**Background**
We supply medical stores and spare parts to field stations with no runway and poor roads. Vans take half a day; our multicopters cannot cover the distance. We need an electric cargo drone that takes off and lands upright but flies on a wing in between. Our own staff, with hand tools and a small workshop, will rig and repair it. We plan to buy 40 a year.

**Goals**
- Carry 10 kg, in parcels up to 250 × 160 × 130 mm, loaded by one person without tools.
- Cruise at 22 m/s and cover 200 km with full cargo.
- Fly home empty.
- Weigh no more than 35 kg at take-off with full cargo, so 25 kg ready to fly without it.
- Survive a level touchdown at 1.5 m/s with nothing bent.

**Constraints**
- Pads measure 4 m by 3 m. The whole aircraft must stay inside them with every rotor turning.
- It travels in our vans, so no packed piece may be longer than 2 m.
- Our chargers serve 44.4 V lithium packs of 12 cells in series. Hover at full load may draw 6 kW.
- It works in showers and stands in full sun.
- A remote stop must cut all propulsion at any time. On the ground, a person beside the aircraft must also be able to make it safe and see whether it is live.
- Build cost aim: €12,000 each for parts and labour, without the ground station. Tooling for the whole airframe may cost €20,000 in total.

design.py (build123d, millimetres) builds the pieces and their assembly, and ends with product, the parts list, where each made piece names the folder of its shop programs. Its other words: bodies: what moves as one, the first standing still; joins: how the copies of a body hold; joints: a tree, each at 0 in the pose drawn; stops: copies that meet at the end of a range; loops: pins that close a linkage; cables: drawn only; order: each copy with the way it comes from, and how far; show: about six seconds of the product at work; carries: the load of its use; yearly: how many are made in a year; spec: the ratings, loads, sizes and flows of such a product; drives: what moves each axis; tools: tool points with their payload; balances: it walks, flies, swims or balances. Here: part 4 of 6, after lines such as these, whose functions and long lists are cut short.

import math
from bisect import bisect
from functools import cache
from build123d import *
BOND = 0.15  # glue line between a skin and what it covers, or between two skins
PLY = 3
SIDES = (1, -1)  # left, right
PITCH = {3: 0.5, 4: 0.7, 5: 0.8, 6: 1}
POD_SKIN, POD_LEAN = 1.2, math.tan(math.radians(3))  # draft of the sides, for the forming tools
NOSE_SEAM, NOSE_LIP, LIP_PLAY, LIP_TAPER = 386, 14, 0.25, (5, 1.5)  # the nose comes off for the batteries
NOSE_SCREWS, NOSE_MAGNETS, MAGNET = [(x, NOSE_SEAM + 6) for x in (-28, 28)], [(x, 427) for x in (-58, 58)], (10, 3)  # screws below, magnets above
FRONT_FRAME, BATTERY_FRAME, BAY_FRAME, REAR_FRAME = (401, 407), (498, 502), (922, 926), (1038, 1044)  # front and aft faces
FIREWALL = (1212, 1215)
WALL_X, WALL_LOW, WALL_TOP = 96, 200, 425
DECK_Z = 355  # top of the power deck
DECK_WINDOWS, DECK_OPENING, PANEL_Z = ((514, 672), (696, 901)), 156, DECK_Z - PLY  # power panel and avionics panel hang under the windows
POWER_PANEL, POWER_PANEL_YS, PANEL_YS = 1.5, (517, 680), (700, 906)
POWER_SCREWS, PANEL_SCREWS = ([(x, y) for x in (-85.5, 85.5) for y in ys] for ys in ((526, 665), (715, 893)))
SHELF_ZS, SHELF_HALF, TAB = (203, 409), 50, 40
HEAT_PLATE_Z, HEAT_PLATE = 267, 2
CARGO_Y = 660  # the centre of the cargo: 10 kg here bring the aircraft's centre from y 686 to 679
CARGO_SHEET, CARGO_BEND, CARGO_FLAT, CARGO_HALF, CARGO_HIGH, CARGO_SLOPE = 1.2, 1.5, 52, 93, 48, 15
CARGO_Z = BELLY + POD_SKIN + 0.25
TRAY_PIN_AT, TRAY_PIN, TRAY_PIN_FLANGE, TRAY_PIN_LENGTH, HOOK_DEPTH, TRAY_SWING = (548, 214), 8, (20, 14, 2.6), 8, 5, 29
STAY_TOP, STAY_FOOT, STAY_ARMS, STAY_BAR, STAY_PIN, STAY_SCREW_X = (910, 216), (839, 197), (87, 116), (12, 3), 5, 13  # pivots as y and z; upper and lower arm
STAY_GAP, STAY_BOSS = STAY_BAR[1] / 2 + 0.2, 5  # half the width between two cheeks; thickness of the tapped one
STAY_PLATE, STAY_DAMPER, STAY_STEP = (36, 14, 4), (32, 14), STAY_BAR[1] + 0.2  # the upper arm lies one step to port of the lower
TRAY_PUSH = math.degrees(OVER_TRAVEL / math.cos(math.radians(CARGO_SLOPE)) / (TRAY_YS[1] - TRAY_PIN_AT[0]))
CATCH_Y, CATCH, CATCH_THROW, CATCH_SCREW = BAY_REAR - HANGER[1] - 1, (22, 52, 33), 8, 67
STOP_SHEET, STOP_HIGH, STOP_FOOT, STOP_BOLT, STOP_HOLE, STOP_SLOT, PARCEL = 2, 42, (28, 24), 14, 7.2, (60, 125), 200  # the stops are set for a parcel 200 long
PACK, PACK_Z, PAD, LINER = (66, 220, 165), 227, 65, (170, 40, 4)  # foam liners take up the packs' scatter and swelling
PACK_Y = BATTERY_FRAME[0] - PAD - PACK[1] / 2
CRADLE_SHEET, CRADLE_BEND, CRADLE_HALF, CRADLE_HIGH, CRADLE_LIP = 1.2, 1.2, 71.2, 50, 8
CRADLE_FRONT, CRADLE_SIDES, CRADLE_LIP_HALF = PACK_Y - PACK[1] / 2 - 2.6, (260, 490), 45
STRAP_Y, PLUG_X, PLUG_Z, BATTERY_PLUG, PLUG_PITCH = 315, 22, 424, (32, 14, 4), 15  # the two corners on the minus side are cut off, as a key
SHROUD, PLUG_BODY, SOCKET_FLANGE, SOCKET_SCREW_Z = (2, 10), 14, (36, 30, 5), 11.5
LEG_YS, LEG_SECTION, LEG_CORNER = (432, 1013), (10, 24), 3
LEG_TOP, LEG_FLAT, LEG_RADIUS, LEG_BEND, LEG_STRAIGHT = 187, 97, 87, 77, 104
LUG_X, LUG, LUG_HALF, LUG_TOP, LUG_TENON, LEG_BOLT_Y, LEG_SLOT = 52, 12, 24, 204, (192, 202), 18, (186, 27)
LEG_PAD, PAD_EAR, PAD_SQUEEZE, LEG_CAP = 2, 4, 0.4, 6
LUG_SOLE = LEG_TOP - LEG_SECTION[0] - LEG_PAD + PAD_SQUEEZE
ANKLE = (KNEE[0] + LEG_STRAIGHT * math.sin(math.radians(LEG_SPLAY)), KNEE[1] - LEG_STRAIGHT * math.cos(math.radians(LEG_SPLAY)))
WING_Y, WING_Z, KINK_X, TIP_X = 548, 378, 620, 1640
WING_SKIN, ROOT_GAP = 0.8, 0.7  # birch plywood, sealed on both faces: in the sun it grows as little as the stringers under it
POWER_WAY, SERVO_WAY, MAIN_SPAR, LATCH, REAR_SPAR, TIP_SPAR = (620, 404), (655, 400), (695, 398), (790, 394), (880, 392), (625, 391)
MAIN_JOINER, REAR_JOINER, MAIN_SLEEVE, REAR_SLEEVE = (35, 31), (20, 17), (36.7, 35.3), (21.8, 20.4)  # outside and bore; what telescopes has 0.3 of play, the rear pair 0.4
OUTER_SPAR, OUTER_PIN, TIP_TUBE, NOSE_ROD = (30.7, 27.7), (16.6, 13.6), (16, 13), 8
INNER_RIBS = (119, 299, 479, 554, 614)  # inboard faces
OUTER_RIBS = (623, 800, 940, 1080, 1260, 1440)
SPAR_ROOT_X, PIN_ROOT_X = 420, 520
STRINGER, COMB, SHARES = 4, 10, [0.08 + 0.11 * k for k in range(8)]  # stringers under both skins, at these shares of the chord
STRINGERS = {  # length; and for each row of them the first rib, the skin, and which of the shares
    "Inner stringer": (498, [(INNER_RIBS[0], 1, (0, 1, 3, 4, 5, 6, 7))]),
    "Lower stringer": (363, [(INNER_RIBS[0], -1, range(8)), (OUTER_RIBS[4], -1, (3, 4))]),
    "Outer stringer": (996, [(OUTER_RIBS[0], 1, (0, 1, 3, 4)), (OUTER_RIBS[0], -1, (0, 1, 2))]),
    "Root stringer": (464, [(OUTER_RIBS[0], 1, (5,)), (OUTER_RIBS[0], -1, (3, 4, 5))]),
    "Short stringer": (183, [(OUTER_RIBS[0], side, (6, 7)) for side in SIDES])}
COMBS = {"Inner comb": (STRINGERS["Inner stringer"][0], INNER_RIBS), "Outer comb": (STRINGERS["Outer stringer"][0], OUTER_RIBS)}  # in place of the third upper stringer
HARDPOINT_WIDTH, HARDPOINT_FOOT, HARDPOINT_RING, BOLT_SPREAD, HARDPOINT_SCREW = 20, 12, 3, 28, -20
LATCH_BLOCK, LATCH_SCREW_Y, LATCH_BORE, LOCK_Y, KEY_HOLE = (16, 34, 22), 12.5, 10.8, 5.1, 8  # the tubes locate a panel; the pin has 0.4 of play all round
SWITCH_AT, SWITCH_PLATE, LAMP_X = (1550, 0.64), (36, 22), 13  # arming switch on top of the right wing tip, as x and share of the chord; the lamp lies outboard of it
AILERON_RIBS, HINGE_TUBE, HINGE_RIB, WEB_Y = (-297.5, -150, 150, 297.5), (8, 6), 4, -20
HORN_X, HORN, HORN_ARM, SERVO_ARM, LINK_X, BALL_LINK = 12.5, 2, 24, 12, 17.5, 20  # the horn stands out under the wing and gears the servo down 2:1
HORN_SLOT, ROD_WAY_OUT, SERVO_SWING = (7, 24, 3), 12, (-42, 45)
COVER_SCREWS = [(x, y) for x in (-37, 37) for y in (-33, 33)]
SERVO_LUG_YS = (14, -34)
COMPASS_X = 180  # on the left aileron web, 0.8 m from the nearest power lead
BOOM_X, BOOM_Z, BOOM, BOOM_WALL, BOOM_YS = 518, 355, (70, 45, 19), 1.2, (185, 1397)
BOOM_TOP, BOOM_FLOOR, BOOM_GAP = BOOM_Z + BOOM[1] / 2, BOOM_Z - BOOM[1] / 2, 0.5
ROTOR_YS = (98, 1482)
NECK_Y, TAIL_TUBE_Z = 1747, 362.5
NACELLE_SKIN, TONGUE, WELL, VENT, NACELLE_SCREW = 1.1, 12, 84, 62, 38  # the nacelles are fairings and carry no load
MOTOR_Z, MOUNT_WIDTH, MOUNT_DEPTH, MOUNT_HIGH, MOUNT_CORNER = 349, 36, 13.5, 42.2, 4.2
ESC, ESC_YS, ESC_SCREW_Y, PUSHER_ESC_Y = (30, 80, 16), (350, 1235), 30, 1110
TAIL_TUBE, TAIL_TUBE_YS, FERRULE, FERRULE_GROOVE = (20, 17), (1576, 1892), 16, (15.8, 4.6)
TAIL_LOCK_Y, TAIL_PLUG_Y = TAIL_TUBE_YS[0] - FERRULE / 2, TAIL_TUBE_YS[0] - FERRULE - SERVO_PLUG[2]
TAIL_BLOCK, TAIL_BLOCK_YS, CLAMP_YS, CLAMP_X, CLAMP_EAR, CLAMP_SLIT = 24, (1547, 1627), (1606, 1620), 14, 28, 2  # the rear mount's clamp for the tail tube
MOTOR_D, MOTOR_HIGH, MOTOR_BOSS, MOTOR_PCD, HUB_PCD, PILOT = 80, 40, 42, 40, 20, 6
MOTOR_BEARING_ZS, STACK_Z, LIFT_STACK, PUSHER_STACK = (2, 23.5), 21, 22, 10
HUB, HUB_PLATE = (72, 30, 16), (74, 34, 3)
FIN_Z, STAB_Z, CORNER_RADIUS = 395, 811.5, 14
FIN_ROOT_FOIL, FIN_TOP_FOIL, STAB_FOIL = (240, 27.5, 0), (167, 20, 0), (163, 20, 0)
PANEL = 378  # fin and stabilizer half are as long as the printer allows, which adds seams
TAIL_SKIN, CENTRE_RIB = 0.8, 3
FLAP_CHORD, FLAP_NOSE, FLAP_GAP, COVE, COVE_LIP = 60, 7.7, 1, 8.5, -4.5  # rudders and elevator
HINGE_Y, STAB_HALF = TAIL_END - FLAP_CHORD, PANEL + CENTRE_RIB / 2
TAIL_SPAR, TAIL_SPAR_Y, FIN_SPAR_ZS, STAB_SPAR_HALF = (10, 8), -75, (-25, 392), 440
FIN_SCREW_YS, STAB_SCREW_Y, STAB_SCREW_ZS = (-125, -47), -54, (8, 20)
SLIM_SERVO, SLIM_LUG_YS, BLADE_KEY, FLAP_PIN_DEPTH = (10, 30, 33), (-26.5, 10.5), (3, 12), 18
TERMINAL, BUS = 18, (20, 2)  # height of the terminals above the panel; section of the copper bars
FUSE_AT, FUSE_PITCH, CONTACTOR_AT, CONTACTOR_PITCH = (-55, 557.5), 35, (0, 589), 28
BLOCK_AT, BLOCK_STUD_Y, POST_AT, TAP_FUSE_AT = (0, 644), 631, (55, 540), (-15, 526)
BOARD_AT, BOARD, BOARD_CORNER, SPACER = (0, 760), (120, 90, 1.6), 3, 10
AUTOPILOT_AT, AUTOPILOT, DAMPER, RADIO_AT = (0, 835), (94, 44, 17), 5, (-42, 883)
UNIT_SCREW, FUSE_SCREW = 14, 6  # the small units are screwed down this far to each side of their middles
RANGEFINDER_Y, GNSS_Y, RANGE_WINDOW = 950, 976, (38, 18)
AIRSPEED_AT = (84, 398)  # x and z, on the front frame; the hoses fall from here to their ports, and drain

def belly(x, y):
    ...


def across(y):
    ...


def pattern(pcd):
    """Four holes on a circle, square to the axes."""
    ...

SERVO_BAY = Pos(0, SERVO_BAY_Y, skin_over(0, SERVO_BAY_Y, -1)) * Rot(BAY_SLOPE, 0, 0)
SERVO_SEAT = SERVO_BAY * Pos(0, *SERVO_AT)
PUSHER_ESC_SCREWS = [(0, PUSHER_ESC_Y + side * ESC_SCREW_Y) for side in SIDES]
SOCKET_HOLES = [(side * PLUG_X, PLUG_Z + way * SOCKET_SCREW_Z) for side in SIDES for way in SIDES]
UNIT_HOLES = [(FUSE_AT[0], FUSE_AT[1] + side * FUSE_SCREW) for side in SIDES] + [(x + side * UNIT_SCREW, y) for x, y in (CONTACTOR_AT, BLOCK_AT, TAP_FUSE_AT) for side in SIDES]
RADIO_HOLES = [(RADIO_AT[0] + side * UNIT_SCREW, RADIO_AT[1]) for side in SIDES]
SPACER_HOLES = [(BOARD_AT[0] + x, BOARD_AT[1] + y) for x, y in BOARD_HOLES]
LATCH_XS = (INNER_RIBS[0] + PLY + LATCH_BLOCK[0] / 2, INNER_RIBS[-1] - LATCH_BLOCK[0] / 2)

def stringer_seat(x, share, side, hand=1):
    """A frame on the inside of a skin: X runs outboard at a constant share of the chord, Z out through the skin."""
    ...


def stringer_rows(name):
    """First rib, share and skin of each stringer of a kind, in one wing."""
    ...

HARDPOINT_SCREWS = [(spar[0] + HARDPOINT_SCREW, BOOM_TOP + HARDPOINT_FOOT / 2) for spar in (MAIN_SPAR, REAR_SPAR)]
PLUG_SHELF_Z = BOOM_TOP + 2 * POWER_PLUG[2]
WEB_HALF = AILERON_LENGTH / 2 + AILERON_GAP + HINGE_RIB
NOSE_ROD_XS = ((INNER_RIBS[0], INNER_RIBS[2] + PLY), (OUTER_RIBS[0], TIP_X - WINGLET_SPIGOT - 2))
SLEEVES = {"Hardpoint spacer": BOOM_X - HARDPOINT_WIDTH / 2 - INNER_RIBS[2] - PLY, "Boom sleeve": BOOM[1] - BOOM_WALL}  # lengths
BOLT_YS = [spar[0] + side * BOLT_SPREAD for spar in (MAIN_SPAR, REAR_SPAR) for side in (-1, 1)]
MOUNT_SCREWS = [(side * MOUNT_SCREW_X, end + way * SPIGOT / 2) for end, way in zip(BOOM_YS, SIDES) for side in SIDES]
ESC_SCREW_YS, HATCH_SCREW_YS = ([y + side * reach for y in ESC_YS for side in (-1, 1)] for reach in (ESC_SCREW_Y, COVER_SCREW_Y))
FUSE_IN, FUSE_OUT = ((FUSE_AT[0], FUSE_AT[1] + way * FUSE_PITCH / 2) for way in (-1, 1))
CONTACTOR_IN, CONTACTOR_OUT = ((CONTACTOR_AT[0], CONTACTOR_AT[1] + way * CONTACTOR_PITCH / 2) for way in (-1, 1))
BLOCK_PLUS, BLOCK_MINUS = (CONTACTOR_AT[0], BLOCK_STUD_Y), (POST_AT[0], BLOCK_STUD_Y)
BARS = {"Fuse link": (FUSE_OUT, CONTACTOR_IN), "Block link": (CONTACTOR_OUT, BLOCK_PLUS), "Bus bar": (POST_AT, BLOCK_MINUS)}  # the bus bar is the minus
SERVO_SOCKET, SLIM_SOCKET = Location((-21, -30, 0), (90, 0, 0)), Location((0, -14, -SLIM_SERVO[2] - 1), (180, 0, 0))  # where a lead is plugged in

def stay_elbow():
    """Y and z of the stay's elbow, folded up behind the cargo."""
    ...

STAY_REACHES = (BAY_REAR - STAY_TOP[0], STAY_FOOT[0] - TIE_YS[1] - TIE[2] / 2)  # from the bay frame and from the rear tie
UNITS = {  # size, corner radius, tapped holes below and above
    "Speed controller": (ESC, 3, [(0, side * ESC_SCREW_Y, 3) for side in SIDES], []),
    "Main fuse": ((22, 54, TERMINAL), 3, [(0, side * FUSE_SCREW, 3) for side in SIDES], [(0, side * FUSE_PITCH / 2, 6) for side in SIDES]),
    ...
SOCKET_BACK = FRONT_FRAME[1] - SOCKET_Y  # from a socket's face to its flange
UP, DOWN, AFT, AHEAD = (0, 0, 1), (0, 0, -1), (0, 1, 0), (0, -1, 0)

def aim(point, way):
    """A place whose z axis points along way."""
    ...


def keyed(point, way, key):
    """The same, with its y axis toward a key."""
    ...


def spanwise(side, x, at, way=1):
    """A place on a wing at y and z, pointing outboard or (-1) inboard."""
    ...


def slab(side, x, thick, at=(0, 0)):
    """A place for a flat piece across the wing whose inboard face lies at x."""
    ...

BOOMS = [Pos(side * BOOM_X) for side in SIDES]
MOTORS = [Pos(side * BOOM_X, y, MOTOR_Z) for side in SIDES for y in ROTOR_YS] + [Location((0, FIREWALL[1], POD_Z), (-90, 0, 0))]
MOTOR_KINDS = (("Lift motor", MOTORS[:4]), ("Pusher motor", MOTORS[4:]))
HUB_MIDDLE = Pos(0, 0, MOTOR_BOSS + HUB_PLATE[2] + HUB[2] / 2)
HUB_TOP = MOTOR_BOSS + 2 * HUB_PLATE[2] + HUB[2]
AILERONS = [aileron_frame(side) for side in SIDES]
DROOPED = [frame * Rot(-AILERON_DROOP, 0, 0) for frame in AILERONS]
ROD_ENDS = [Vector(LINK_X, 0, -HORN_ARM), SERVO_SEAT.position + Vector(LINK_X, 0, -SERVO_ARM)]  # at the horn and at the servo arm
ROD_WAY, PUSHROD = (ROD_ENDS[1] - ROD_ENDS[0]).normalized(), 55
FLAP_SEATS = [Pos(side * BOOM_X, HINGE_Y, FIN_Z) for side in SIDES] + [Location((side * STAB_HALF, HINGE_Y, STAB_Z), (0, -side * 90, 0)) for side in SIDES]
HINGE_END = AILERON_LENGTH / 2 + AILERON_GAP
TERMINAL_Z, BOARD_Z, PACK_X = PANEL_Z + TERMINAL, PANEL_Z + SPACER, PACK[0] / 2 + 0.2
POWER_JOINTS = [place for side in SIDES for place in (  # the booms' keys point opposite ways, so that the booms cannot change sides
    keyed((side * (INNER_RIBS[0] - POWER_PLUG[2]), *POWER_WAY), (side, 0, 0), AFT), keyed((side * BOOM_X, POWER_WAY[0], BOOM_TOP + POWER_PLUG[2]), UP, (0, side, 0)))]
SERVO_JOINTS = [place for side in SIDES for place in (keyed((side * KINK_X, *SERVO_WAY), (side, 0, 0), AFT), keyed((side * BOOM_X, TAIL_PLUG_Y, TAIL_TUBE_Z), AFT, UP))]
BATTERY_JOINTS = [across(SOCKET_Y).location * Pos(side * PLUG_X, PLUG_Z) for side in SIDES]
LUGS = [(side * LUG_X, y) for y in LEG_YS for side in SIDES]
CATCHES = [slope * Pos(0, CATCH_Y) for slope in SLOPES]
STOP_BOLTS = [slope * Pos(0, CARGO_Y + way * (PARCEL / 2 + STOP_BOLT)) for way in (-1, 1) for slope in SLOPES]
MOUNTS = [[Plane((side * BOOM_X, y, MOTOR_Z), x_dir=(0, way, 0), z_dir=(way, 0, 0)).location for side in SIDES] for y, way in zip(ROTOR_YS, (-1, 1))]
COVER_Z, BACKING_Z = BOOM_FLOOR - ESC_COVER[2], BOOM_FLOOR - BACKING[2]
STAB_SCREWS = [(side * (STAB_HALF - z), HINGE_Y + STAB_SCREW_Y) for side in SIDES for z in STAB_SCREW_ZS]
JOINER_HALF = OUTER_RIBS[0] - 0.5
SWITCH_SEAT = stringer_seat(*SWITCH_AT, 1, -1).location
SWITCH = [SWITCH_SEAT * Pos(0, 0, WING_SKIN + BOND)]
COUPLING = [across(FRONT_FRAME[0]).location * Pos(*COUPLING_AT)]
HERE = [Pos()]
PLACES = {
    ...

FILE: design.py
    "Cargo stop": [keyed((0, CARGO_Y + way * PARCEL / 2, CARGO_Z), (0, way, 0), UP) for way in (-1, 1)],
    "Stop bolt": [place * Rot(180, 0, 0) for place in STOP_BOLTS],
    "Stop nut": [place * Pos(0, 0, CARGO_SHEET + STOP_SHEET) for place in STOP_BOLTS],
    "Catch": CATCHES, "Catch bolt": CATCHES,
    "Catch nut": [catch * Pos(0, -CATCH_SCREW, CARGO_SHEET) for catch in CATCHES],
    "Catch screw": [catch * aim((0, -CATCH_SCREW, -1.5), DOWN) for catch in CATCHES],
    "Power deck": [Pos(0, 0, PANEL_Z)], "Power panel": [Pos(0, 0, PANEL_Z - POWER_PANEL)], "Avionics panel": [Pos(0, 0, PANEL_Z - PLY)],
    "Panel screw": [aim((x, y, PANEL_Z - thick), DOWN) for holes, thick in ((POWER_SCREWS, POWER_PANEL), (PANEL_SCREWS, PLY)) for x, y in holes],
    "Panel nut": [Pos(x, y, DECK_Z) for x, y in POWER_SCREWS + PANEL_SCREWS],
    "Sensor shelf": [Pos(0, 0, z) for z in SHELF_ZS],
    "Heat plate": [Pos(0, 0, HEAT_PLATE_Z)],
    "Battery cradle": [Pos(0, 0, PACK_Z - CRADLE_SHEET)],
    "Battery pad": [across(BATTERY_FRAME[0]).location * Pos(0, PACK_Z + 65)],
    "Battery liner": [keyed((side * (CRADLE_HALF - CRADLE_SHEET), sum(CRADLE_SIDES) / 2, PACK_Z + CRADLE_HIGH / 2), (-side, 0, 0), UP) for side in SIDES],
    "Battery": [Pos(side * PACK_X, PACK_Y, PACK_Z) for side in SIDES],
    "Battery strap": [Pos(0, STRAP_Y, PACK_Z - CRADLE_SHEET)],
    "Battery socket": BATTERY_JOINTS, "Battery plug": BATTERY_JOINTS,
    "Socket screw": [aim((x, FRONT_FRAME[0], z), AHEAD) for x, z in SOCKET_HOLES],
    "Nose insert": [aim((x, y, belly(x, NOSE_SEAM) + POD_SKIN + LIP_PLAY), DOWN) for x, y in NOSE_SCREWS],
    "Nose screw": [aim((x, y, belly(x, y + 1.5)), DOWN) for x, y in NOSE_SCREWS],
    "Nose magnet": [aim((x, FRONT_FRAME[0], z), way) for way in (AFT, AHEAD) for x, z in NOSE_MAGNETS],
    "Leg bow": [Pos(0, y) for y in LEG_YS],
    "Foot": [Pos(side * ANKLE[0], y) * Rot(0, 0, 90 - side * 90) for y in LEG_YS for side in SIDES],
    **{name: [keyed((side * LUG_X - way * LUG / 2, y, 0), (way, 0, 0), UP) for side in SIDES] for name, y, way in zip(("Leg lug", "Rear leg lug"), LEG_YS, SIDES)},
    "Leg pad": [Pos(x, y, z - PAD_SQUEEZE / 2) for x, y in LUGS for z in (LEG_TOP, LUG_SOLE)],
    "Leg cap": [Pos(x, y, LUG_SOLE - LEG_CAP) for x, y in LUGS],
    "Leg bolt": [aim((x, y + side * LEG_BOLT_Y, LUG_SOLE - LEG_CAP), DOWN) for x, y in LUGS for side in SIDES],

    **{name: [Pos(*at, PANEL_Z)] for name, at in (("Main fuse", FUSE_AT), ("Contactor", CONTACTOR_AT), ("Fuse block", BLOCK_AT), ("Avionics fuse", TAP_FUSE_AT), ("Bus post", POST_AT), ("Radio", RADIO_AT))},
    "Unit screw": [aim((x, y, PANEL_Z - POWER_PANEL), DOWN) for x, y in UNIT_HOLES],
    "Post screw": [aim((*POST_AT, PANEL_Z - POWER_PANEL), DOWN)],
    "Radio screw": [aim((x, y, PANEL_Z - PLY), DOWN) for x, y in RADIO_HOLES],
    **{name: [Plane((Vector(*a, TERMINAL_Z) + Vector(*b, TERMINAL_Z)) / 2, x_dir=Vector(b) - Vector(a), z_dir=UP).location] for name, (a, b) in BARS.items()},
    "Cable lug": [Pos(*at, z) * Rot(0, 0, 180) for at, z in ((FUSE_IN, TERMINAL_Z), (POST_AT, TERMINAL_Z + BUS[1]))],
    "Terminal screw": [*[Pos(*at, TERMINAL_Z + BUS[1]) for at in (FUSE_IN, FUSE_OUT, CONTACTOR_IN, CONTACTOR_OUT, BLOCK_PLUS, BLOCK_MINUS)], Pos(*POST_AT, TERMINAL_Z + 2 * BUS[1])],
    "Rail board": [Pos(*BOARD_AT, BOARD_Z)],
    "Board spacer": [Pos(x, y, PANEL_Z) for x, y in SPACER_HOLES],
    "Spacer screw": [aim((x, y, PANEL_Z - PLY), DOWN) for x, y in SPACER_HOLES],
    "Board screw": [Pos(x, y, BOARD_Z + BOARD[2]) for x, y in SPACER_HOLES],
    "Autopilot damper": [Pos(*AUTOPILOT_AT, PANEL_Z)], "Autopilot": [Pos(*AUTOPILOT_AT, PANEL_Z + DAMPER)],
    "Antenna": [Pos(0, BAY_FRAME[1], PACK_Z)],
    "Rangefinder": [Pos(0, RANGEFINDER_Y, SHELF_ZS[0]) * Rot(180, 0, 0)],
    "Switch plate": [SWITCH_SEAT], "Arming switch": SWITCH, "Switch nut": SWITCH, "Armed lamp": [SWITCH[0] * Pos(LAMP_X, 0, -PLY)],
    "Compass": [AILERONS[0] * across(WEB_Y - PLY).location * Pos(COMPASS_X, 0)],
    "Satellite receiver": [Pos(0, GNSS_Y, SHELF_ZS[1] + PLY)],
    "Sensor screw": [aim((side * UNIT_SCREW, y, z), way) for y, z, way in ((RANGEFINDER_Y, SHELF_ZS[0] + PLY, UP), (GNSS_Y, SHELF_ZS[1], DOWN)) for side in SIDES],
    "Airspeed sensor": [across(FRONT_FRAME[0]).location * Pos(*AIRSPEED_AT)], "Air nipple": COUPLING, "Air socket": COUPLING,
    "Power socket": POWER_JOINTS, "Power plug": POWER_JOINTS, "Servo socket": SERVO_JOINTS, "Servo plug": SERVO_JOINTS,

    "Main joiner": [spanwise(1, -JOINER_HALF, MAIN_SPAR)], "Rear joiner": [spanwise(1, -JOINER_HALF, REAR_SPAR)],
    **{f"{piece} {hand}": HERE for hand in ("left", "right") for piece in ("Inner upper skin", "Inner lower skin", "Boom side skin", "Outer upper skin", "Outer lower skin", "Winglet", "Root fairing")},
    "Inner rib": [slab(side, x, PLY) for side in SIDES for x in INNER_RIBS],
    "Main sleeve": [spanwise(side, INNER_RIBS[0], MAIN_SPAR) for side in SIDES],
    "Rear sleeve": [spanwise(side, INNER_RIBS[0], REAR_SPAR) for side in SIDES],
    "Front hardpoint": [slab(side, BOOM_X - HARDPOINT_WIDTH / 2, HARDPOINT_WIDTH, MAIN_SPAR) for side in SIDES],
    "Rear hardpoint": [slab(side, BOOM_X - HARDPOINT_WIDTH / 2, HARDPOINT_WIDTH, REAR_SPAR) for side in SIDES],
    "Hardpoint spacer": [spanwise(side, INNER_RIBS[2] + PLY, at) for side in SIDES for at in HARDPOINT_SCREWS],
    "Hardpoint screw": [spanwise(side, INNER_RIBS[2], at, -1) for side in SIDES for at in HARDPOINT_SCREWS],
    "Plug shelf": [Pos(side * BOOM_X, POWER_WAY[0], PLUG_SHELF_Z) for side in SIDES],
    **{name: [stringer_seat(*row, hand).location for hand in SIDES for row in stringer_rows(name)] for name in STRINGERS},
    **{name: [stringer_seat(ribs[0], SHARES[2], 1, hand).location * Rot(90, 0, 0) * Pos(0, 0, -PLY / 2) for hand in SIDES] for name, (_, ribs) in COMBS.items()},
    **{name: [spanwise(side, xs[0], (WING_Y + WING_SKIN + BOND + NOSE_ROD / 2, WING_Z)) for side in SIDES] for name, xs in zip(("Inner nose rod", "Outer nose rod"), NOSE_ROD_XS)},
    "Latch block": [slab(side, x - LATCH_BLOCK[0] / 2, LATCH_BLOCK[0], LATCH) for side in SIDES for x in LATCH_XS],
    "Latch screw": [spanwise(side, x, (LATCH[0] + k * LATCH_SCREW_Y, LATCH[1]), way) for side in SIDES for x, way in ((INNER_RIBS[0], -1), (INNER_RIBS[-1] + PLY, 1)) for k in SIDES],
    "Latch lock screw": [aim((side * x, LATCH[0] - LOCK_Y, LATCH[1] - LATCH_BLOCK[2] / 2), DOWN) for side in SIDES for x in LATCH_XS],
    "Root latch pin": [spanwise(side, WALL_X + PLY, LATCH) for side in SIDES],
    "Outer latch pin": [spanwise(side, OUTER_RIBS[0], LATCH, -1) for side in SIDES],
    "Root latch nut": [spanwise(side, WALL_X, LATCH, -1) for side in SIDES],
    "Outer latch nut": [spanwise(side, OUTER_RIBS[0] + PLY, LATCH) for side in SIDES],
    **{f"Outer rib {k + 1}": [slab(side, x, PLY) for side in SIDES] for k, x in enumerate(OUTER_RIBS)},
    "Outer spar": [spanwise(side, SPAR_ROOT_X, MAIN_SPAR) for side in SIDES],
    "Outer pin": [spanwise(side, PIN_ROOT_X, REAR_SPAR) for side in SIDES],
    "Tip tube": [spanwise(side, OUTER_RIBS[1], TIP_SPAR) for side in SIDES],

    "Aileron web": [AILERONS[0] * across(WEB_Y).location, AILERONS[1] * Rot(0, 0, 180) * across(PLY - WEB_Y).location],
    **{name: [frame * slab(end * side, HINGE_END, HINGE_RIB) for side, frame in zip(SIDES, AILERONS)] for name, end in (("Inner hinge rib", -1), ("Outer hinge rib", 1))},
    "Hinge bush": [frame * spanwise(end * side, HINGE_END, (0, 0)) for side, frame in zip(SIDES, AILERONS) for end in (-1, 1)],
    "Hinge tube": [frame * spanwise(1, -WEB_HALF, (0, 0)) for frame in AILERONS],
    "Aileron upper skin": DROOPED, "Aileron lower skin": DROOPED,
    "Aileron rib": [frame * slab(1, x - PLY / 2, PLY) for frame in DROOPED for x in AILERON_RIBS],
    "Aileron horn": [frame * slab(1, HORN_X, HORN) for frame in DROOPED],
    "Servo frame": [frame * SERVO_BAY for frame in AILERONS], "Servo cover": [frame * SERVO_BAY for frame in AILERONS],
    "Cover screw": [frame * SERVO_BAY * aim((x, y, 0), DOWN) for frame in AILERONS for x, y in COVER_SCREWS],
    "Servo case": [frame * SERVO_SEAT for frame in AILERONS],
    "Servo arm": [frame * Pos(SERVO_SEAT.position) for frame in AILERONS],
    "Lead plug": [*[frame * SERVO_SEAT * SERVO_SOCKET for frame in AILERONS], *[seat * SLIM_SOCKET for seat in FLAP_SEATS]],
    "Servo screw": [frame * SERVO_SEAT * spanwise(1, 0, (y, 0)) for frame in AILERONS for y in SERVO_LUG_YS],
    "Link ball": [frame * aim(end, (1, 0, 0)) for frame in AILERONS for end in ROD_ENDS],
    "Ball link": [frame * Plane(end, x_dir=(ROD_WAY * -k).cross(Vector(1, 0, 0)), z_dir=(1, 0, 0)).location for frame in AILERONS for end, k in zip(ROD_ENDS, SIDES)],
    "Pushrod": [frame * aim((ROD_ENDS[0] + ROD_ENDS[1] + ROD_WAY * PUSHROD) / 2, ROD_WAY) for frame in AILERONS],
    "Pushrod nut": [frame * aim(end + ROD_WAY * k * BALL_LINK, ROD_WAY * k) for frame in AILERONS for end, k in zip(ROD_ENDS, SIDES)],
    "Link screw": [frame * aim(end + Vector(3, 0, 0), (1, 0, 0)) for frame in AILERONS for end in ROD_ENDS],
    "Link nut": [frame * aim((HORN_X, end.Y, end.Z), (-1, 0, 0)) for frame in AILERONS for end in ROD_ENDS],

    "Boom": BOOMS, "Boom fairing": BOOMS, "Front nacelle": BOOMS, "Rear nacelle": BOOMS, "Fin root": BOOMS,
    "Backing bar": [boom * Pos(0, spar[0], BACKING_Z) for boom in BOOMS for spar in (MAIN_SPAR, REAR_SPAR)],
    "Boom sleeve": [boom * aim((0, y, BOOM_TOP - BOOM_WALL), DOWN) for boom in BOOMS for y in BOLT_YS],
    "Boom bolt": [boom * aim((0, y, BACKING_Z), DOWN) for boom in BOOMS for y in BOLT_YS],
    "Front motor mount": MOUNTS[0], "Rear motor mount": MOUNTS[1],
    "Mount screw": [boom * aim((x, y, BOOM_FLOOR), DOWN) for boom in BOOMS for x, y in MOUNT_SCREWS],
    "Nacelle screw": [boom * aim((0, y + way * NACELLE_SCREW, MOTOR_Z - MOUNT_DEPTH - 3), DOWN) for boom in BOOMS for y, way in zip(ROTOR_YS, SIDES)],
    "Controller cover": [boom * Pos(0, y, COVER_Z) for boom in BOOMS for y in ESC_YS],
    "Hatch nut": [boom * Pos(0, y, BOOM_FLOOR + BOOM_WALL) for boom in BOOMS for y in HATCH_SCREW_YS],
    "Hatch screw": [boom * aim((0, y, COVER_Z), DOWN) for boom in BOOMS for y in HATCH_SCREW_YS],
    "Speed controller": [*[boom * Pos(0, y, BOOM_FLOOR) for boom in BOOMS for y in ESC_YS], Pos(0, PUSHER_ESC_Y, HEAT_PLATE_Z + HEAT_PLATE)],
    "Controller screw": [*[boom * aim((0, y, COVER_Z), DOWN) for boom in BOOMS for y in ESC_SCREW_YS], *[aim((x, y, HEAT_PLATE_Z), DOWN) for x, y in PUSHER_ESC_SCREWS]],
    **{f"{kind} {part}": motors for kind, motors in MOTOR_KINDS for part in ("base", "stator", "bell")},
    **{f"{kind} bearing": [motor * Pos(0, 0, z) for motor in motors for z in MOTOR_BEARING_ZS] for kind, motors in MOTOR_KINDS},
    "Motor screw": [motor * aim((x, y, -MOUNT_DEPTH), DOWN) for motor in MOTORS[:4] for x, y in pattern(MOTOR_PCD)],
    "Pusher screw": [MOTORS[4] * aim((x, y, FIREWALL[0] - FIREWALL[1]), DOWN) for x, y in pattern(MOTOR_PCD)],
    "Hub plate": [motor * Pos(0, 0, z) for motor in MOTORS for z in (MOTOR_BOSS, HUB_TOP - HUB_PLATE[2])],
    "Hub screw": [motor * Pos(x, y, HUB_TOP) for motor in MOTORS for x, y in pattern(HUB_PCD)],
    "Propeller CW": [MOTORS[k] * HUB_MIDDLE for k in (0, 3)], "Propeller CCW": [MOTORS[k] * HUB_MIDDLE for k in (1, 2)],
    "Pusher propeller": [MOTORS[4] * HUB_MIDDLE * Rot(180, 0, 0)],

    "Tail tube": [boom * aim((0, TAIL_TUBE_YS[0], TAIL_TUBE_Z), AFT) for boom in BOOMS],
    "Tail ferrule": [boom * keyed((0, TAIL_TUBE_YS[0] - FERRULE, TAIL_TUBE_Z), AFT, UP) for boom in BOOMS],
    "Tail socket holder": [boom * keyed((0, TAIL_BLOCK_YS[0], TAIL_TUBE_Z), AFT, UP) for boom in BOOMS],
    "Clamp screw": [boom * aim((CLAMP_X, y, TAIL_TUBE_Z - TAIL_BLOCK / 2), DOWN) for boom in BOOMS for y in CLAMP_YS],
    "Tail lock screw": [boom * aim((0, TAIL_LOCK_Y, TAIL_TUBE_Z - FERRULE_GROOVE[0] / 2 - 16), DOWN) for boom in BOOMS],
    "Fin": FLAP_SEATS[:2],
    "Fin spar": [seat * Pos(0, TAIL_SPAR_Y, FIN_SPAR_ZS[0]) for seat in FLAP_SEATS[:2]],
    "Fin insert": [seat * aim((0, y, 0), DOWN) for seat in FLAP_SEATS[:2] for y in FIN_SCREW_YS],
    "Fin screw": [seat * aim((0, y, -10), DOWN) for seat in FLAP_SEATS[:2] for y in FIN_SCREW_YS],
    "Tail corner left": [FLAP_SEATS[0] * Pos(0, 0, PANEL)], "Tail corner right": [FLAP_SEATS[1] * Pos(0, 0, PANEL)],
    "Stabilizer half": [Location((x, HINGE_Y, STAB_Z), (0, -90, 0)) for x in (STAB_HALF, -CENTRE_RIB / 2)],
    "Centre rib": [Location((CENTRE_RIB / 2, HINGE_Y, STAB_Z), (0, -90, 0))],
    "Stabilizer spar": [spanwise(1, -STAB_SPAR_HALF, (HINGE_Y + TAIL_SPAR_Y, STAB_Z))],
    "Stabilizer insert": [aim((x, y, STAB_Z - STAB_FOIL[1] / 2 + TAIL_SKIN), DOWN) for x, y in STAB_SCREWS],
    "Stabilizer screw": [aim((x, y, STAB_Z - STAB_FOIL[1] / 2 - 0.25), DOWN) for x, y in STAB_SCREWS],
    "Tail flap": FLAP_SEATS, "Tail servo case": FLAP_SEATS, "Tail servo blade": FLAP_SEATS,
    "Tail servo screw": [seat * Pos(0, y, -3) for seat in FLAP_SEATS for y in SLIM_LUG_YS],
    "Rudder pin": [seat * Pos(0, 0, PANEL - FLAP_GAP - FLAP_PIN_DEPTH) for seat in FLAP_SEATS[:2]],
    "Elevator pin": [spanwise(1, -20, (HINGE_Y, STAB_Z))],
}


# ---------------------------------------------------------------- what each piece is

WHITE, SILVER, NYLON, FOAM, CARBON = "#ece9e3 paint", "anodised aluminium", "grey plastic", "dark grey foam", "#161616 plastic"
ALU, SHEET = "aluminium 6061-T6", "aluminium 5052-H32"
MADE = {
    ("PA12", WHITE): ["Nose", "Foot", "Winglet left", "Winglet right", "Servo cover", "Front nacelle", "Rear nacelle", "Fin root", "Fin", "Tail corner left",
        "Tail corner right", "Stabilizer half", "Centre rib", "Tail flap", "Root fairing left", "Root fairing right", "Boom fairing"],
    ("ASA", WHITE): ["Upper shell", "Lower shell", "Belly hatch"],
    ("plywood", "plywood"): ["Front frame", "Battery frame", "Bay frame", "Rear frame", "Side wall", "Power deck", "Avionics panel", "Sensor shelf", "Inner rib",
        "Outer rib 1", "Outer rib 2", "Outer rib 3", "Outer rib 4", "Outer rib 5", "Outer rib 6", "Plug shelf", "Aileron web", *COMBS],
    (ALU, SILVER): ["Firewall", "Heat plate", "Power panel", "Main seat", "Rear seat", "Hanger", "Tray pin", "Leg lug", "Rear leg lug", "Leg cap", "Front hardpoint",
        "Rear hardpoint", "Latch block", "Aileron horn", "Front motor mount", "Rear motor mount", "Wall doubler", "Tray tie"],
    ("PA12", NYLON): ["Socket holder", "Servo frame", "Tail ferrule", "Tail socket holder", "Switch plate"],
    (SHEET, SILVER): ["Cargo tray", "Cargo stop", "Battery cradle"],
    ("foam", FOAM): ["Battery pad", "Battery liner", "Autopilot damper", "Tray buffer"],
    ("aluminium 7075-T6", WHITE): ["Leg bow"],
    (ALU, WHITE): ["Backing bar", "Controller cover"],
    (ALU, "aluminium"): [*SLEEVES],
    ("ASA", "white plastic"): ["Seam strip"],
    ("rubber EPDM", "black rubber"): ["Leg pad"],
    ("copper", "copper"): [*BARS],
    ("FR4", "green plastic"): ["Rail board"],
    ("spruce", "spruce"): ["Inner nose rod", "Outer nose rod", *STRINGERS],
    ("stainless steel 303", "stainless steel"): ["Root latch pin", "Outer latch pin"],
    ("plywood", WHITE): ["Inner hinge rib", "Outer hinge rib", "Aileron rib", "Inner upper skin left", "Inner upper skin right", "Inner lower skin left", "Inner lower skin right",
        "Boom side skin left", "Boom side skin right", "Outer upper skin left", "Outer upper skin right", "Outer lower skin left", "Outer lower skin right",
        "Aileron upper skin", "Aileron lower skin"],
    ("aluminium 6063-T6", WHITE): ["Boom"],
    (ALU, "black anodised aluminium"): ["Hub plate"],
}
TUBES = {  # outside and bore, length
    "Main joiner": (MAIN_JOINER, 2 * JOINER_HALF), "Rear joiner": (REAR_JOINER, 2 * JOINER_HALF),
    "Main sleeve": (MAIN_SLEEVE, INNER_RIBS[-1] + PLY - INNER_RIBS[0]), "Rear sleeve": (REAR_SLEEVE, INNER_RIBS[-1] + PLY - INNER_RIBS[0]),
    "Outer spar": (OUTER_SPAR, OUTER_RIBS[3] + PLY - SPAR_ROOT_X), "Outer pin": (OUTER_PIN, OUTER_RIBS[1] + PLY - PIN_ROOT_X), "Tip tube": (TIP_TUBE, TIP_X - OUTER_RIBS[1]),
    "Hinge tube": (HINGE_TUBE, 2 * WEB_HALF), "Tail tube": (TAIL_TUBE, TAIL_TUBE_YS[1] - TAIL_TUBE_YS[0]),
    "Fin spar": (TAIL_SPAR, FIN_SPAR_ZS[1] - FIN_SPAR_ZS[0]), "Stabilizer spar": (TAIL_SPAR, 2 * STAB_SPAR_HALF),
}
INSERTS = {"Nose insert": (3, 6), "Fin insert": (3, 6), "Stabilizer insert": (3, 6)}
SCREWS = {  # threads in metal get medium threadlocker; those opened at rigging (nose, boom, locks, tail clamp) have a nylon patch, and are renewed when it is worn
    "Panel screw": ("ISO7380", 3, 10), "Radio screw": ("ISO7380", 3, 8), "Spacer screw": ("ISO7380", 3, 8), "Hanger screw": ("ISO7380", 4, 12), "Catch screw": ("ISO7380", 4, 6),
    "Leg bolt": ("ISO7380", 5, 16), "Nose screw": ("ISO7380", 3, 8), "Unit screw": ("ISO7380", 3, 8), "Sensor screw": ("ISO7380", 3, 8), "Post screw": ("ISO7380", 4, 8),
    "Terminal screw": ("ISO7380", 6, 10), "Board screw": ("ISO7380", 3, 6), "Latch screw": ("ISO7380", 3, 12), "Latch lock screw": ("ISO4762", 4, 20), "Hardpoint screw": ("ISO7380", 4, 40),
    "Cover screw": ("TAPPING", 2.2, 6.5), "Servo screw": ("TAPPING", 2.9, 9.5), "Link screw": ("ISO7380", 3, 12), "Pushrod": ("ROD", 3, PUSHROD), "Boom bolt": ("ISO7380", 5, 55),
    "Mount screw": ("ISO7380", 4, 10), "Nacelle screw": ("ISO7380", 3, 10), "Hatch screw": ("ISO7380", 4, 6), "Controller screw": ("ISO7380", 3, 8), "Motor screw": ("ISO4762", 4, 20),
    "Pusher screw": ("ISO4762", 4, 10), "Hub screw": ("ISO7380", 3, 30), "Clamp screw": ("ISO4762", 4, 20), "Tail lock screw": ("ISO4026", 4, 16), "Fin screw": ("ISO4762", 3, 16),
    "Stabilizer screw": ("ISO7380", 3, 8), "Tail servo screw": ("TAPPING", 2.2, 6.5), "Doubler screw": ("ISO7380", 4, 12), "Tray pin screw": ("ISO7380", 4, 10), "Tie screw": ("ISO7380", 3, 8),
    "Stay screw": ("ISO7380", 4, 12), "Stay foot screw": ("ISO7380", 4, 10), "Socket screw": ("ISO7380", 3, 10),
}


def tapped(holes, z, depth):
    return [{"male": False, "d": d, "pitch": PITCH[d], "from": [x, y, z], "to": [x, y, z + depth]} for x, y, d in holes]


def bought(name, finish, grams, material="ABS", **more):
    return {"bought": name, "finish": finish, "material": material, "grams": grams, **more}

def unit(piece, name, finish, grams, material="PA6-GF30"):
    size, _, below, above = UNITS[piece]
    return {piece: bought(name, finish, grams, material, threads=tapped(below, 0, 8) + tapped(above, size[2], -9))}


def outrunner(piece, name, stator, bell, finish):
    return {f"{piece} base": bought(name, "black anodised aluminium", 80, ALU, threads=tapped([(x, y, 4) for x, y in pattern(MOTOR_PCD)], 0, 9)),
            f"{piece} stator": bought(name, "copper", stator, "copper"), f"{piece} bearing": bought(name, "steel", 9, "bearing steel 100Cr6"),
            f"{piece} bell": bought(name, finish, bell, ALU, threads=tapped([(x, y, 3) for x, y in pattern(HUB_PCD)], MOTOR_BOSS, -10))}


SERVO, SLIM = "digital servo 40 x 20, 8 V 2.2 N m, steel gears 300:1, IP67", "slim digital servo 30 x 10, 8 V 1.1 N m, steel gears, with blade arm"
SLAM_LATCH = "flush slam latch with sprung bolt and finger cup, 300 N"
STAY = "soft-down folding stay with bracket and one-way oil damper, 4 N m at 50 degrees a second"
PIECES = {
    **{name: {"folder": name.lower().replace(" ", "_"), "material": material, "finish": finish} for (material, finish), names in MADE.items() for name in names},
    **outrunner("Lift motor", "vented brushless outrunner motor 80 mm KV130, 48 V 4000 W 105 A peak, with Hall index", 405, 190, "#1c1c1e paint"),
    **outrunner("Pusher motor", "vented brushless outrunner motor 80 mm KV180, 48 V 2500 W 76 A peak, with Hall index", 200, 140, "aluminium"),
    "Propeller CW": bought("carbon propeller 30 x 10, clockwise", CARBON, 105, "carbon fibre"),
    "Propeller CCW": bought("carbon propeller 30 x 10, anticlockwise", CARBON, 105, "carbon fibre"),
    "Pusher propeller": bought("carbon propeller 16 x 14", CARBON, 50, "carbon fibre"),
    "Servo case": bought(SERVO, "dark red paint", 64, ALU), "Servo arm": bought(SERVO, "aluminium", 4, ALU),
    "Tail servo case": bought(SLIM, "dark red paint", 25, ALU), "Tail servo blade": bought(SLIM, "aluminium", 2, ALU),
    "Link ball": bought("ball link M3", "brass", 0.7, "brass C360"),
    "Ball link": bought("ball link M3", "black plastic", 0.6, "PA6-GF30", threads=[{"male": False, "d": 3, "pitch": PITCH[3], "from": [0, -BALL_LINK, 0], "to": [0, -8, 0]}]),
    "Hinge bush": bought("flanged polymer bush 8 x 10 x 4", "dark grey plastic", 0.4, "PA6"),
    **{name: bought(f"carbon tube {d:g} x {bore:g}, {length:g} long", CARBON, round(1.55e-3 * length * math.pi * (d * d - bore * bore) / 4), "carbon fibre") for name, ((d, bore), length) in TUBES.items()},
    **unit("Speed controller", "sealed motor controller (ESC) 12S 120 A with blade parking", "dark blue paint", 95, ALU),
    **unit("Main fuse", "fuse 500 A 58 V in its holder", "black plastic", 55),
    **unit("Contactor", "solid-state contactor 60 V 400 A (600 A peak), 5 V input, with precharge, current sensor and status output", "dark grey plastic", 140),
    **unit("Fuse block", "fuse block 58 V with five 125 A fuses, a minus bar and screw terminals", "black plastic", 150),
    **unit("Avionics fuse", "blade fuse 5 A 58 V in its holder", "black plastic", 12),
    **unit("Bus post", "insulating standoff M4 / M6 x 18", "red plastic", 5),
    **unit("Radio", "telemetry radio 900 MHz 5 V 1 W", "dark grey plastic", 20),
    **unit("Satellite receiver", "GNSS receiver 5 V", "black plastic", 35, "ABS"),
    **unit("Compass", "compass module, CAN, 5 to 9 V", "black plastic", 5, "ABS"),
    **unit("Rangefinder", "lidar rangefinder 5 V", "black plastic", 10, "ABS"),
    **unit("Airspeed sensor", "air data sensor 5 V: pitot less static pressure, and static pressure", "black plastic", 6, "ABS"),
    "Static port": bought("flush static port 6 mm with flange and hose barb", "aluminium", 0.8, ALU),
    "Air nipple": bought("blind-mate air nipple 4 mm with flange and hose barb", "aluminium", 0.8, ALU),
    "Air socket": bought("blind-mate air socket 4 mm with floating O-ring and hose barb", "aluminium", 1.6, ALU),
    "Battery": bought("lithium battery pack 12S 44.4 V 27 Ah, with protection and thermistor", "blue plastic", 4500),
    "Battery strap": bought("hook-and-loop strap 20 mm", "black fabric", 12, "fabric", flexible=True),
    "Battery socket": bought("keyed anti-spark battery socket 10 mm 250 A, panel mount", "yellow plastic", 26, "PA6",
                             threads=tapped([(0, way * SOCKET_SCREW_Z, 3) for way in SIDES], -SOCKET_BACK, -SOCKET_FLANGE[2])),
    "Battery plug": bought("keyed anti-spark battery plug 10 mm 250 A, shrouded", "yellow plastic", 26, "PA6"),
    "Cable lug": bought("twin cable lug M6", "copper", 14, "copper"),
    "Cargo strap": bought("hook-and-loop cinch strap 23 mm, 800 long", "black fabric", 16, "fabric", flexible=True),
    "Catch": bought(SLAM_LATCH, "white plastic", 14, "PA6-GF30"), "Catch bolt": bought(SLAM_LATCH, "white plastic", 8, "PA6-GF30"),
    "Stay bracket": bought(STAY, "aluminium", 7, ALU), "Stay upper arm": bought(STAY, "aluminium", 45, ALU), "Stay lower arm": bought(STAY, "aluminium", 35, ALU),
    "Stay foot": bought("clevis foot for a folding stay, two M4", "aluminium", 8, ALU, threads=tapped([(0, 0, 4)], -STAY_GAP, -STAY_BOSS) + [
        {"male": False, "d": 4, "pitch": PITCH[4], "from": [-STAY_REACHES[1], 0, side * STAY_SCREW_X], "to": [STAY_PLATE[2] - STAY_REACHES[1], 0, side * STAY_SCREW_X]} for side in SIDES]),
    "Stay pin": bought("knurled shoulder thumb screw 5 x 6.5, M4, with nylon locking patch", "stainless steel", 5, "stainless steel 303",
                       threads=[{"male": True, "d": 4, "pitch": PITCH[4], "from": [0, 0, -STAY_GAP], "to": [0, 0, -STAY_GAP - STAY_BOSS]}]),
    **dict.fromkeys(("Doubler washer", "Tray pin washer"), bought("ISO 7093 large washer M4", "zinc steel", 0.8, "mild steel S235")),
    "Stop bolt": bought("DIN 603 carriage bolt M5 x 16", "zinc steel", 4, "mild steel S235", threads=[{"male": True, "d": 5, "pitch": PITCH[5], "from": [0, 0, -3], "to": [0, 0, -16]}]),
    "Armed lamp": bought("red panel LED 5 V with resistor", "red plastic", 1),
    "Lead plug": bought("keyed servo plug, 3 x 5 A", "black plastic", 0.5, "PA6"),
    "Autopilot": bought("autopilot with three inertial sensors and barometer, on its carrier, 5 V 3 W", "orange plastic", 75),
    "Antenna": bought("adhesive dipole antenna 900 MHz", "black plastic", 5),
    "Arming switch": bought("sealed lever-lock toggle switch IP67, two poles, gold contacts, 28 V 0.1 A", "chrome", 8, threads=[{"male": True, "d": 6, "pitch": 0.75, "from": [0, 0, 5], "to": [0, 0, -PLY]}]),
    "Switch nut": {"bought": "ISO4035 M6x0.75"},
    "Board spacer": bought("threaded spacer M3 x 10", "aluminium", 0.6, ALU, threads=tapped([(0, 0, 3)], 0, SPACER)),
    "Power socket": bought("keyed blind-mate socket, 4 x 75 A (120 A peak) and 12 signal contacts, floating", "yellow plastic", 14, "PA6"),
    "Power plug": bought("keyed blind-mate plug, 4 x 75 A (120 A peak) and 12 signal contacts", "yellow plastic", 12, "PA6"),
    "Servo socket": bought("keyed blind-mate socket, 6 x 5 A, floating", "black plastic", 3, "PA6"),
    "Servo plug": bought("keyed blind-mate plug, 6 x 5 A", "black plastic", 3, "PA6"),
    "Root latch nut": {"bought": "ISO4032 M5"}, "Outer latch nut": {"bought": "ISO7040 M5"}, "Panel nut": {"bought": "ISO4032 M3"},
    "Doubler nut": {"bought": "ISO4032 M4"}, "Stay nut": {"bought": "ISO4032 M4"},
    "Nose magnet": {"bought": "MAGNET 10x3"}, "Link nut": {"bought": "ISO10511 M3"}, "Pushrod nut": {"bought": "ISO4032 M3"},
    "Stop nut": {"bought": "DIN466 M5"}, "Catch nut": {"bought": "CLINCH M4"}, "Hatch nut": {"bought": "CLINCH M4"},
    "Rudder pin": {"bought": "ISO2338 4x28"}, "Elevator pin": {"bought": "ISO2338 4x40"},
    **{name: {"bought": f"INSERT M{d}x{length}"} for name, (d, length) in INSERTS.items()},
    **{name: {"bought": f"{standard} {'' if standard == 'TAPPING' else 'M'}{d}x{length}"} for name, (standard, d, length) in SCREWS.items()},
}
PIECES["Hub screw"]["finish"] = "blackened steel"


def every(*names):
    return [f"{name}-{k + 1}" for name in names for k in range(len(PLACES[name]))]


def share(k, of, *names):
    """The k-th of so many equal shares of these pieces' copies."""
    return [copy for name in names for copy in every(name)[k * len(PLACES[name]) // of:(k + 1) * len(PLACES[name]) // of]]


def motor(k, parts=("base", "stator", "bearing", "bell")):
    """Copies of the k-th motor; the fifth is the pusher's."""
    return share(k, 4, *[f"Lift motor {part}" for part in parts]) if k < 4 else every(*[f"Pusher motor {part}" for part in parts])


HANDS = ("left", "right")
ROTORS = ("front left rotor", "rear left rotor", "front right rotor", "rear right rotor", "pusher")
PROPELLERS = ("Propeller CW-1", "Propeller CCW-1", "Propeller CCW-2", "Propeller CW-2", "Pusher propeller-1")
FRAMES = ("Front frame", "Battery frame", "Bay frame", "Rear frame")
LINK_END = ("Link ball", "Link screw", "Link nut")

# ---------------------------------------------------------------- axes

BODIES = {"airframe": [], **{rotor: [*motor(k, ["bell"]), *share(k, 5, "Hub plate", "Hub screw"), PROPELLERS[k]] for k, rotor in enumerate(ROTORS)},
          "elevator": share(1, 2, "Tail flap", "Tail servo blade") + every("Elevator pin"),
          "cargo tray": every("Cargo tray", "Belly hatch", "Cargo strap", "Cargo stop", "Stop bolt", "Stop nut", "Catch", "Catch nut", "Catch screw",
                              "Tray tie", "Tie screw", "Stay foot", "Stay foot screw", "Stay pin"),
          "upper stay": every("Stay upper arm"), "lower stay": every("Stay lower arm")}
JOINTS, LOOPS, DRIVES, STOPS = [], [], [], []


def hinge(name, place, on="airframe", swing=None, **more):
    """A hinge about the z axis of a place."""
    JOINTS.append({"name": name, "type": "hinge", "on": on, "moves": name, "at": list(place.position), "axis": list(place.z_axis.direction), **({"range": list(swing)} if swing else {}), **more})


# 0.073 N m an ampere: 74 A rated, 105 A peak. 185 N of thrust at 4,500 rpm take 39 V, which the packs still give at 3.6 V a cell; loaded, a front rotor hovers at 111 N and 4.5 N m
LIFT_DRIVE = {"rated": 5.4, "peak": 7.6, "speed": 4500 * 6}
PUSHER_DRIVE = {"rated": 2, "peak": 4, "speed": 7500 * 6}  # 0.053 N m an ampere; at 22 m/s, 28 N at 5,700 rpm to cruise and 57 N at 7,500 to climb
for k, rotor in enumerate(ROTORS):
    hinge(rotor, MOTORS[k] * Pos(0, 0, MOTOR_HIGH / 2))
    DRIVES.append({"joint": rotor, "by": motor(k, ["stator", "bell"]), **(LIFT_DRIVE if k < 4 else PUSHER_DRIVE)})
for k, hand in enumerate(HANDS):  # a servo's peak is its stall torque; at 30 m/s an aileron asks 0.85 N m, about 0.5 with friction at its servo, and a tail flap 0.22
    BODIES[f"{hand} aileron"] = share(k, 2, "Hinge tube", "Aileron upper skin", "Aileron lower skin", "Aileron rib", "Aileron horn") + share(2 * k, 4, *LINK_END)
    BODIES[f"{hand} aileron servo"] = share(k, 2, "Servo arm") + share(2 * k + 1, 4, *LINK_END)
    BODIES[f"{hand} pushrod"] = share(k, 2, "Pushrod", "Pushrod nut", "Ball link")
    BODIES[f"{hand} rudder"] = share(k, 4, "Tail flap", "Tail servo blade") + share(k, 2, "Rudder pin")
    hinge(f"{hand} aileron", AILERONS[k] * spanwise(1, 0, (0, 0)), swing=(-20, 20))
    hinge(f"{hand} aileron servo", AILERONS[k] * aim(SERVO_SEAT.position, (1, 0, 0)), swing=SERVO_SWING)
    hinge(f"{hand} pushrod", PLACES["Link ball"][2 * k + 1], on=f"{hand} aileron servo")
    hinge(f"{hand} rudder", FLAP_SEATS[k], swing=(-25, 25))
    horn = PLACES["Link ball"][2 * k]
    LOOPS.append({"between": [f"{hand} pushrod", f"{hand} aileron"], "at": list(horn.position), "axis": list(horn.z_axis.direction)})
    DRIVES.append({"joint": f"{hand} aileron servo", "by": share(k, 2, "Servo case", "Servo arm"), "rated": 1.1, "peak": 2.2, "speed": 450})
    DRIVES.append({"joint": f"{hand} rudder", "by": share(k, 4, "Tail servo case", "Tail servo blade"), "rated": 0.55, "peak": 1.1, "speed": 450})
hinge("elevator", spanwise(1, 0, (HINGE_Y, STAB_Z)), swing=(-25, 25))
DRIVES += [{"joint": "elevator", "by": share(k, 4, "Tail servo case", "Tail servo blade"), "rated": 0.55, "peak": 1.1, "speed": 450} for k in (2, 3)]  # a servo at each end
UNLATCHED, TRAY_HINGE = {f"{hand} catch": CATCH_THROW for hand in HANDS}, spanwise(-1, 0, TRAY_PIN_AT)
hinge("cargo tray", TRAY_HINGE, swing=(-TRAY_PUSH, TRAY_SWING), after=UNLATCHED, holds_by=["Catch bolt-1", "Hanger-1"])  # until its rear end is on the ground
STOPS.append({"joint": "cargo tray", "at": -TRAY_PUSH, "between": ["Cargo tray-1", "Hanger-1"]})
hinge("upper stay", PLACES["Stay bracket"][0])  # the stay lets 10 kg down in two seconds; its pin is unscrewed to take the tray off
hinge("lower stay", spanwise(1, STAY_STEP, stay_elbow()), on="upper stay")
LOOPS.append({"between": ["lower stay", "cargo tray"], "at": [0, *STAY_FOOT], "axis": [1, 0, 0]})
for k, catch in enumerate(UNLATCHED):
    BODIES[catch] = share(k, 2, "Catch bolt")
    JOINTS.append({"name": catch, "type": "slide", "on": "cargo tray", "moves": catch, "at": list(CATCHES[k].position), "axis": list(AHEAD), "range": [0, CATCH_THROW]})
    STOPS += [{"joint": catch, "at": end, "between": share(k, 2, "Catch bolt", "Catch")} for end in (0, CATCH_THROW)]

# ---------------------------------------------------------------- joins

JOINS = []


def join(first, second, how="glue"):
    JOINS.extend([a, b, how] for a in first for b in second)


join(every("Side wall", "Upper shell", "Lower shell"), every(*FRAMES))
join(every("Upper shell", "Lower shell", "Heat plate"), every("Firewall"))
join(every("Upper shell"), every("Lower shell"))
join(every("Seam strip"), every("Upper shell", "Lower shell", "Battery frame", "Bay frame"))
join(every("Power deck"), every("Side wall", "Battery frame", "Bay frame"))
join(every("Leg lug"), every("Front frame", "Battery frame"))
join(every("Rear leg lug"), every("Rear frame", "Bay frame"))
join(every("Static port"), every("Lower shell"))
join(every("Switch plate"), ["Outer upper skin right-1", "Armed lamp-1"])
join(every("Compass"), ["Aileron web-1"])
join(every("Battery liner"), every("Battery cradle"))
join(every("Sensor shelf"), every("Bay frame", "Rear frame"))
join(every("Heat plate"), every("Rear frame"))
join(every("Battery cradle", "Airspeed sensor", "Air nipple"), every("Front frame"))
join(every("Air socket"), every("Nose"))
join(every("Battery cradle", "Battery pad"), every("Battery frame"))
join(every("Antenna", "Stay nut"), every("Bay frame"))
join(every("Autopilot damper"), every("Avionics panel", "Autopilot"))
join(every("Panel nut"), every("Power deck"))
join(every("Belly hatch", "Tray tie"), every("Cargo tray"))
join(every("Battery strap"), every("Battery cradle"), "tie")  # closed by hook and loop
join(every("Cargo strap"), every("Cargo tray"), "tie")
join(every("Catch nut"), every("Cargo tray"), "press")
JOINS += [[plug, case, "press"] for plug, case in zip(every("Lead plug"), every("Servo case", "Tail servo case"))]  # by hand
join(every("Nose insert"), every("Nose"), "press")  # all inserts are melted in
join(every("Stabilizer spar"), every("Stabilizer half", "Centre rib"))
join(every("Centre rib"), every("Stabilizer half"))
join(every("Elevator pin"), share(1, 2, "Tail flap"))
for k in range(4):
    join(share(k, 4, "Foot", "Leg pad"), share(k // 2, 2, "Leg bow"))
    join(share(k, 4, "Hinge bush"), share(k // 2, 2, ("Inner hinge rib", "Outer hinge rib")[k % 2]))
for k, hand in enumerate(HANDS):
    own = lambda *names: share(k, 2, *names)
    ribs, outer_ribs = own("Inner rib"), own(*[f"Outer rib {n + 1}" for n in range(len(OUTER_RIBS))])
    upper, lower, strip, outer_upper, outer_lower, winglet, corner = (every(f"{piece} {hand}") for piece in (
        "Inner upper skin", "Inner lower skin", "Boom side skin", "Outer upper skin", "Outer lower skin", "Winglet", "Tail corner"))
    join(own("Side wall"), own("Wall doubler", "Main seat", "Rear seat", "Socket holder", "Tray pin", "Root latch nut"))
    join(own("Wall doubler"), own("Main seat"))
    join(own("Hanger"), own("Tray buffer"))
    join(own("Battery plug"), own("Battery socket"), "press")  # sprung contacts, pushed in and pulled out by hand
    in_frame, in_nose = every("Nose magnet")[k::2]
    JOINS += [[in_frame, "Front frame-1", "glue"], [in_nose, "Nose-1", "glue"], [in_frame, in_nose, "magnet"]]
    for connector, hosts in (("Power socket", own("Socket holder", "Boom")), ("Power plug", ribs[:1] + own("Plug shelf")),
                             ("Servo socket", ribs[-1:] + own("Tail socket holder")), ("Servo plug", outer_ribs[:1] + own("Tail ferrule"))):
        JOINS.extend([copy, host, "glue"] for copy, host in zip(own(connector), hosts))
    join(ribs, own("Main sleeve", "Rear sleeve") + upper)  # seats, sleeves, spars and hardpoints are bonded in jigs, on dummy joiners and a dummy boom
    join(ribs[:3], lower + own("Inner nose rod"))
    join(own("Inner nose rod"), upper + lower)
    join(own("Outer nose rod"), outer_upper + outer_lower)
    join(every(f"Root fairing {hand}"), upper + lower)
    join(own("Boom fairing"), upper + lower + strip)
    join(own("Inner comb"), ribs + upper)
    join(own("Outer comb"), outer_ribs + outer_upper)
    for name, (length, _) in STRINGERS.items():
        for stringer, (first, _, side) in zip(own(name), stringer_rows(name)):
            skins = (upper, lower) if first < KINK_X else (outer_upper, outer_lower)
            join([stringer], skins[side < 0] + [rib_copy for rib_copy, x in zip(ribs + outer_ribs, INNER_RIBS + OUTER_RIBS) if first <= x < first + length - PLY / 2])
    join(ribs[3:], strip)
    join(upper, lower + strip)
    join(own("Plug shelf"), ribs[2:4])
    join(own("Front hardpoint"), own("Main sleeve"))
    join(own("Rear hardpoint"), own("Rear sleeve"))
    join(outer_ribs[:4], own("Outer spar"))
    join(outer_ribs[:2], own("Outer pin"))
    join(outer_ribs[1:] + winglet, own("Tip tube"))
    join(outer_ribs, own("Outer nose rod"))
    join(outer_ribs + winglet + own("Aileron web", "Inner hinge rib", "Outer hinge rib"), outer_upper + outer_lower)
    join(own("Aileron web"), outer_ribs[2:] + own("Inner hinge rib", "Outer hinge rib"))
    join(outer_lower, outer_upper + own("Servo frame"))
    join(own("Aileron rib", "Aileron horn"), own("Hinge tube", "Aileron upper skin", "Aileron lower skin"))
    join(own("Aileron upper skin"), own("Aileron lower skin"))
    join(own("Backing bar", "Boom sleeve", "Front motor mount", "Rear motor mount"), own("Boom"))
    join(own("Hatch nut"), own("Boom"), "press")
    join(own("Tail socket holder"), own("Rear motor mount"))
    join(own("Rear motor mount"), own("Tail tube"), "clamp")
    join(own("Tail tube"), own("Fin root", "Tail ferrule"))
    join(own("Fin spar"), own("Fin") + corner)
    join(own("Fin"), corner)
    join(own("Rudder pin"), share(k, 4, "Tail flap"))
    for insert, host in (("Fin insert", own("Fin")), ("Stabilizer insert", corner)):
        join(own(insert), host, "press")

# ---------------------------------------------------------------- order of assembly

ORDER = []


def put(copies, way=None, travel=0, **more):
    return [{"put": list(copies), **({"from": list(way), "travel": travel} if way else {}), **more}]


def drive_in(copies, travel=40):
    """Screws, nuts, inserts and the like, each along its own axis."""
    ways = {}
    for copy in copies:
        name, _, number = copy.rpartition("-")
        ways.setdefault(tuple(round(v, 4) + 0 for v in PLACES[name][int(number) - 1].z_axis.direction), []).append(copy)
    return [step for way, some in ways.items() for step in put(some, way, travel)]


def in_turn(copies, way, travel):
    return [step for copy in copies for step in put([copy], way, travel)]


def group(name, *steps):
    """Builds these steps aside, and gives the group's name for a later step."""
    ORDER.append({"group": name, "steps": [step for some in steps for step in some]})
    return [f"@{name}"]
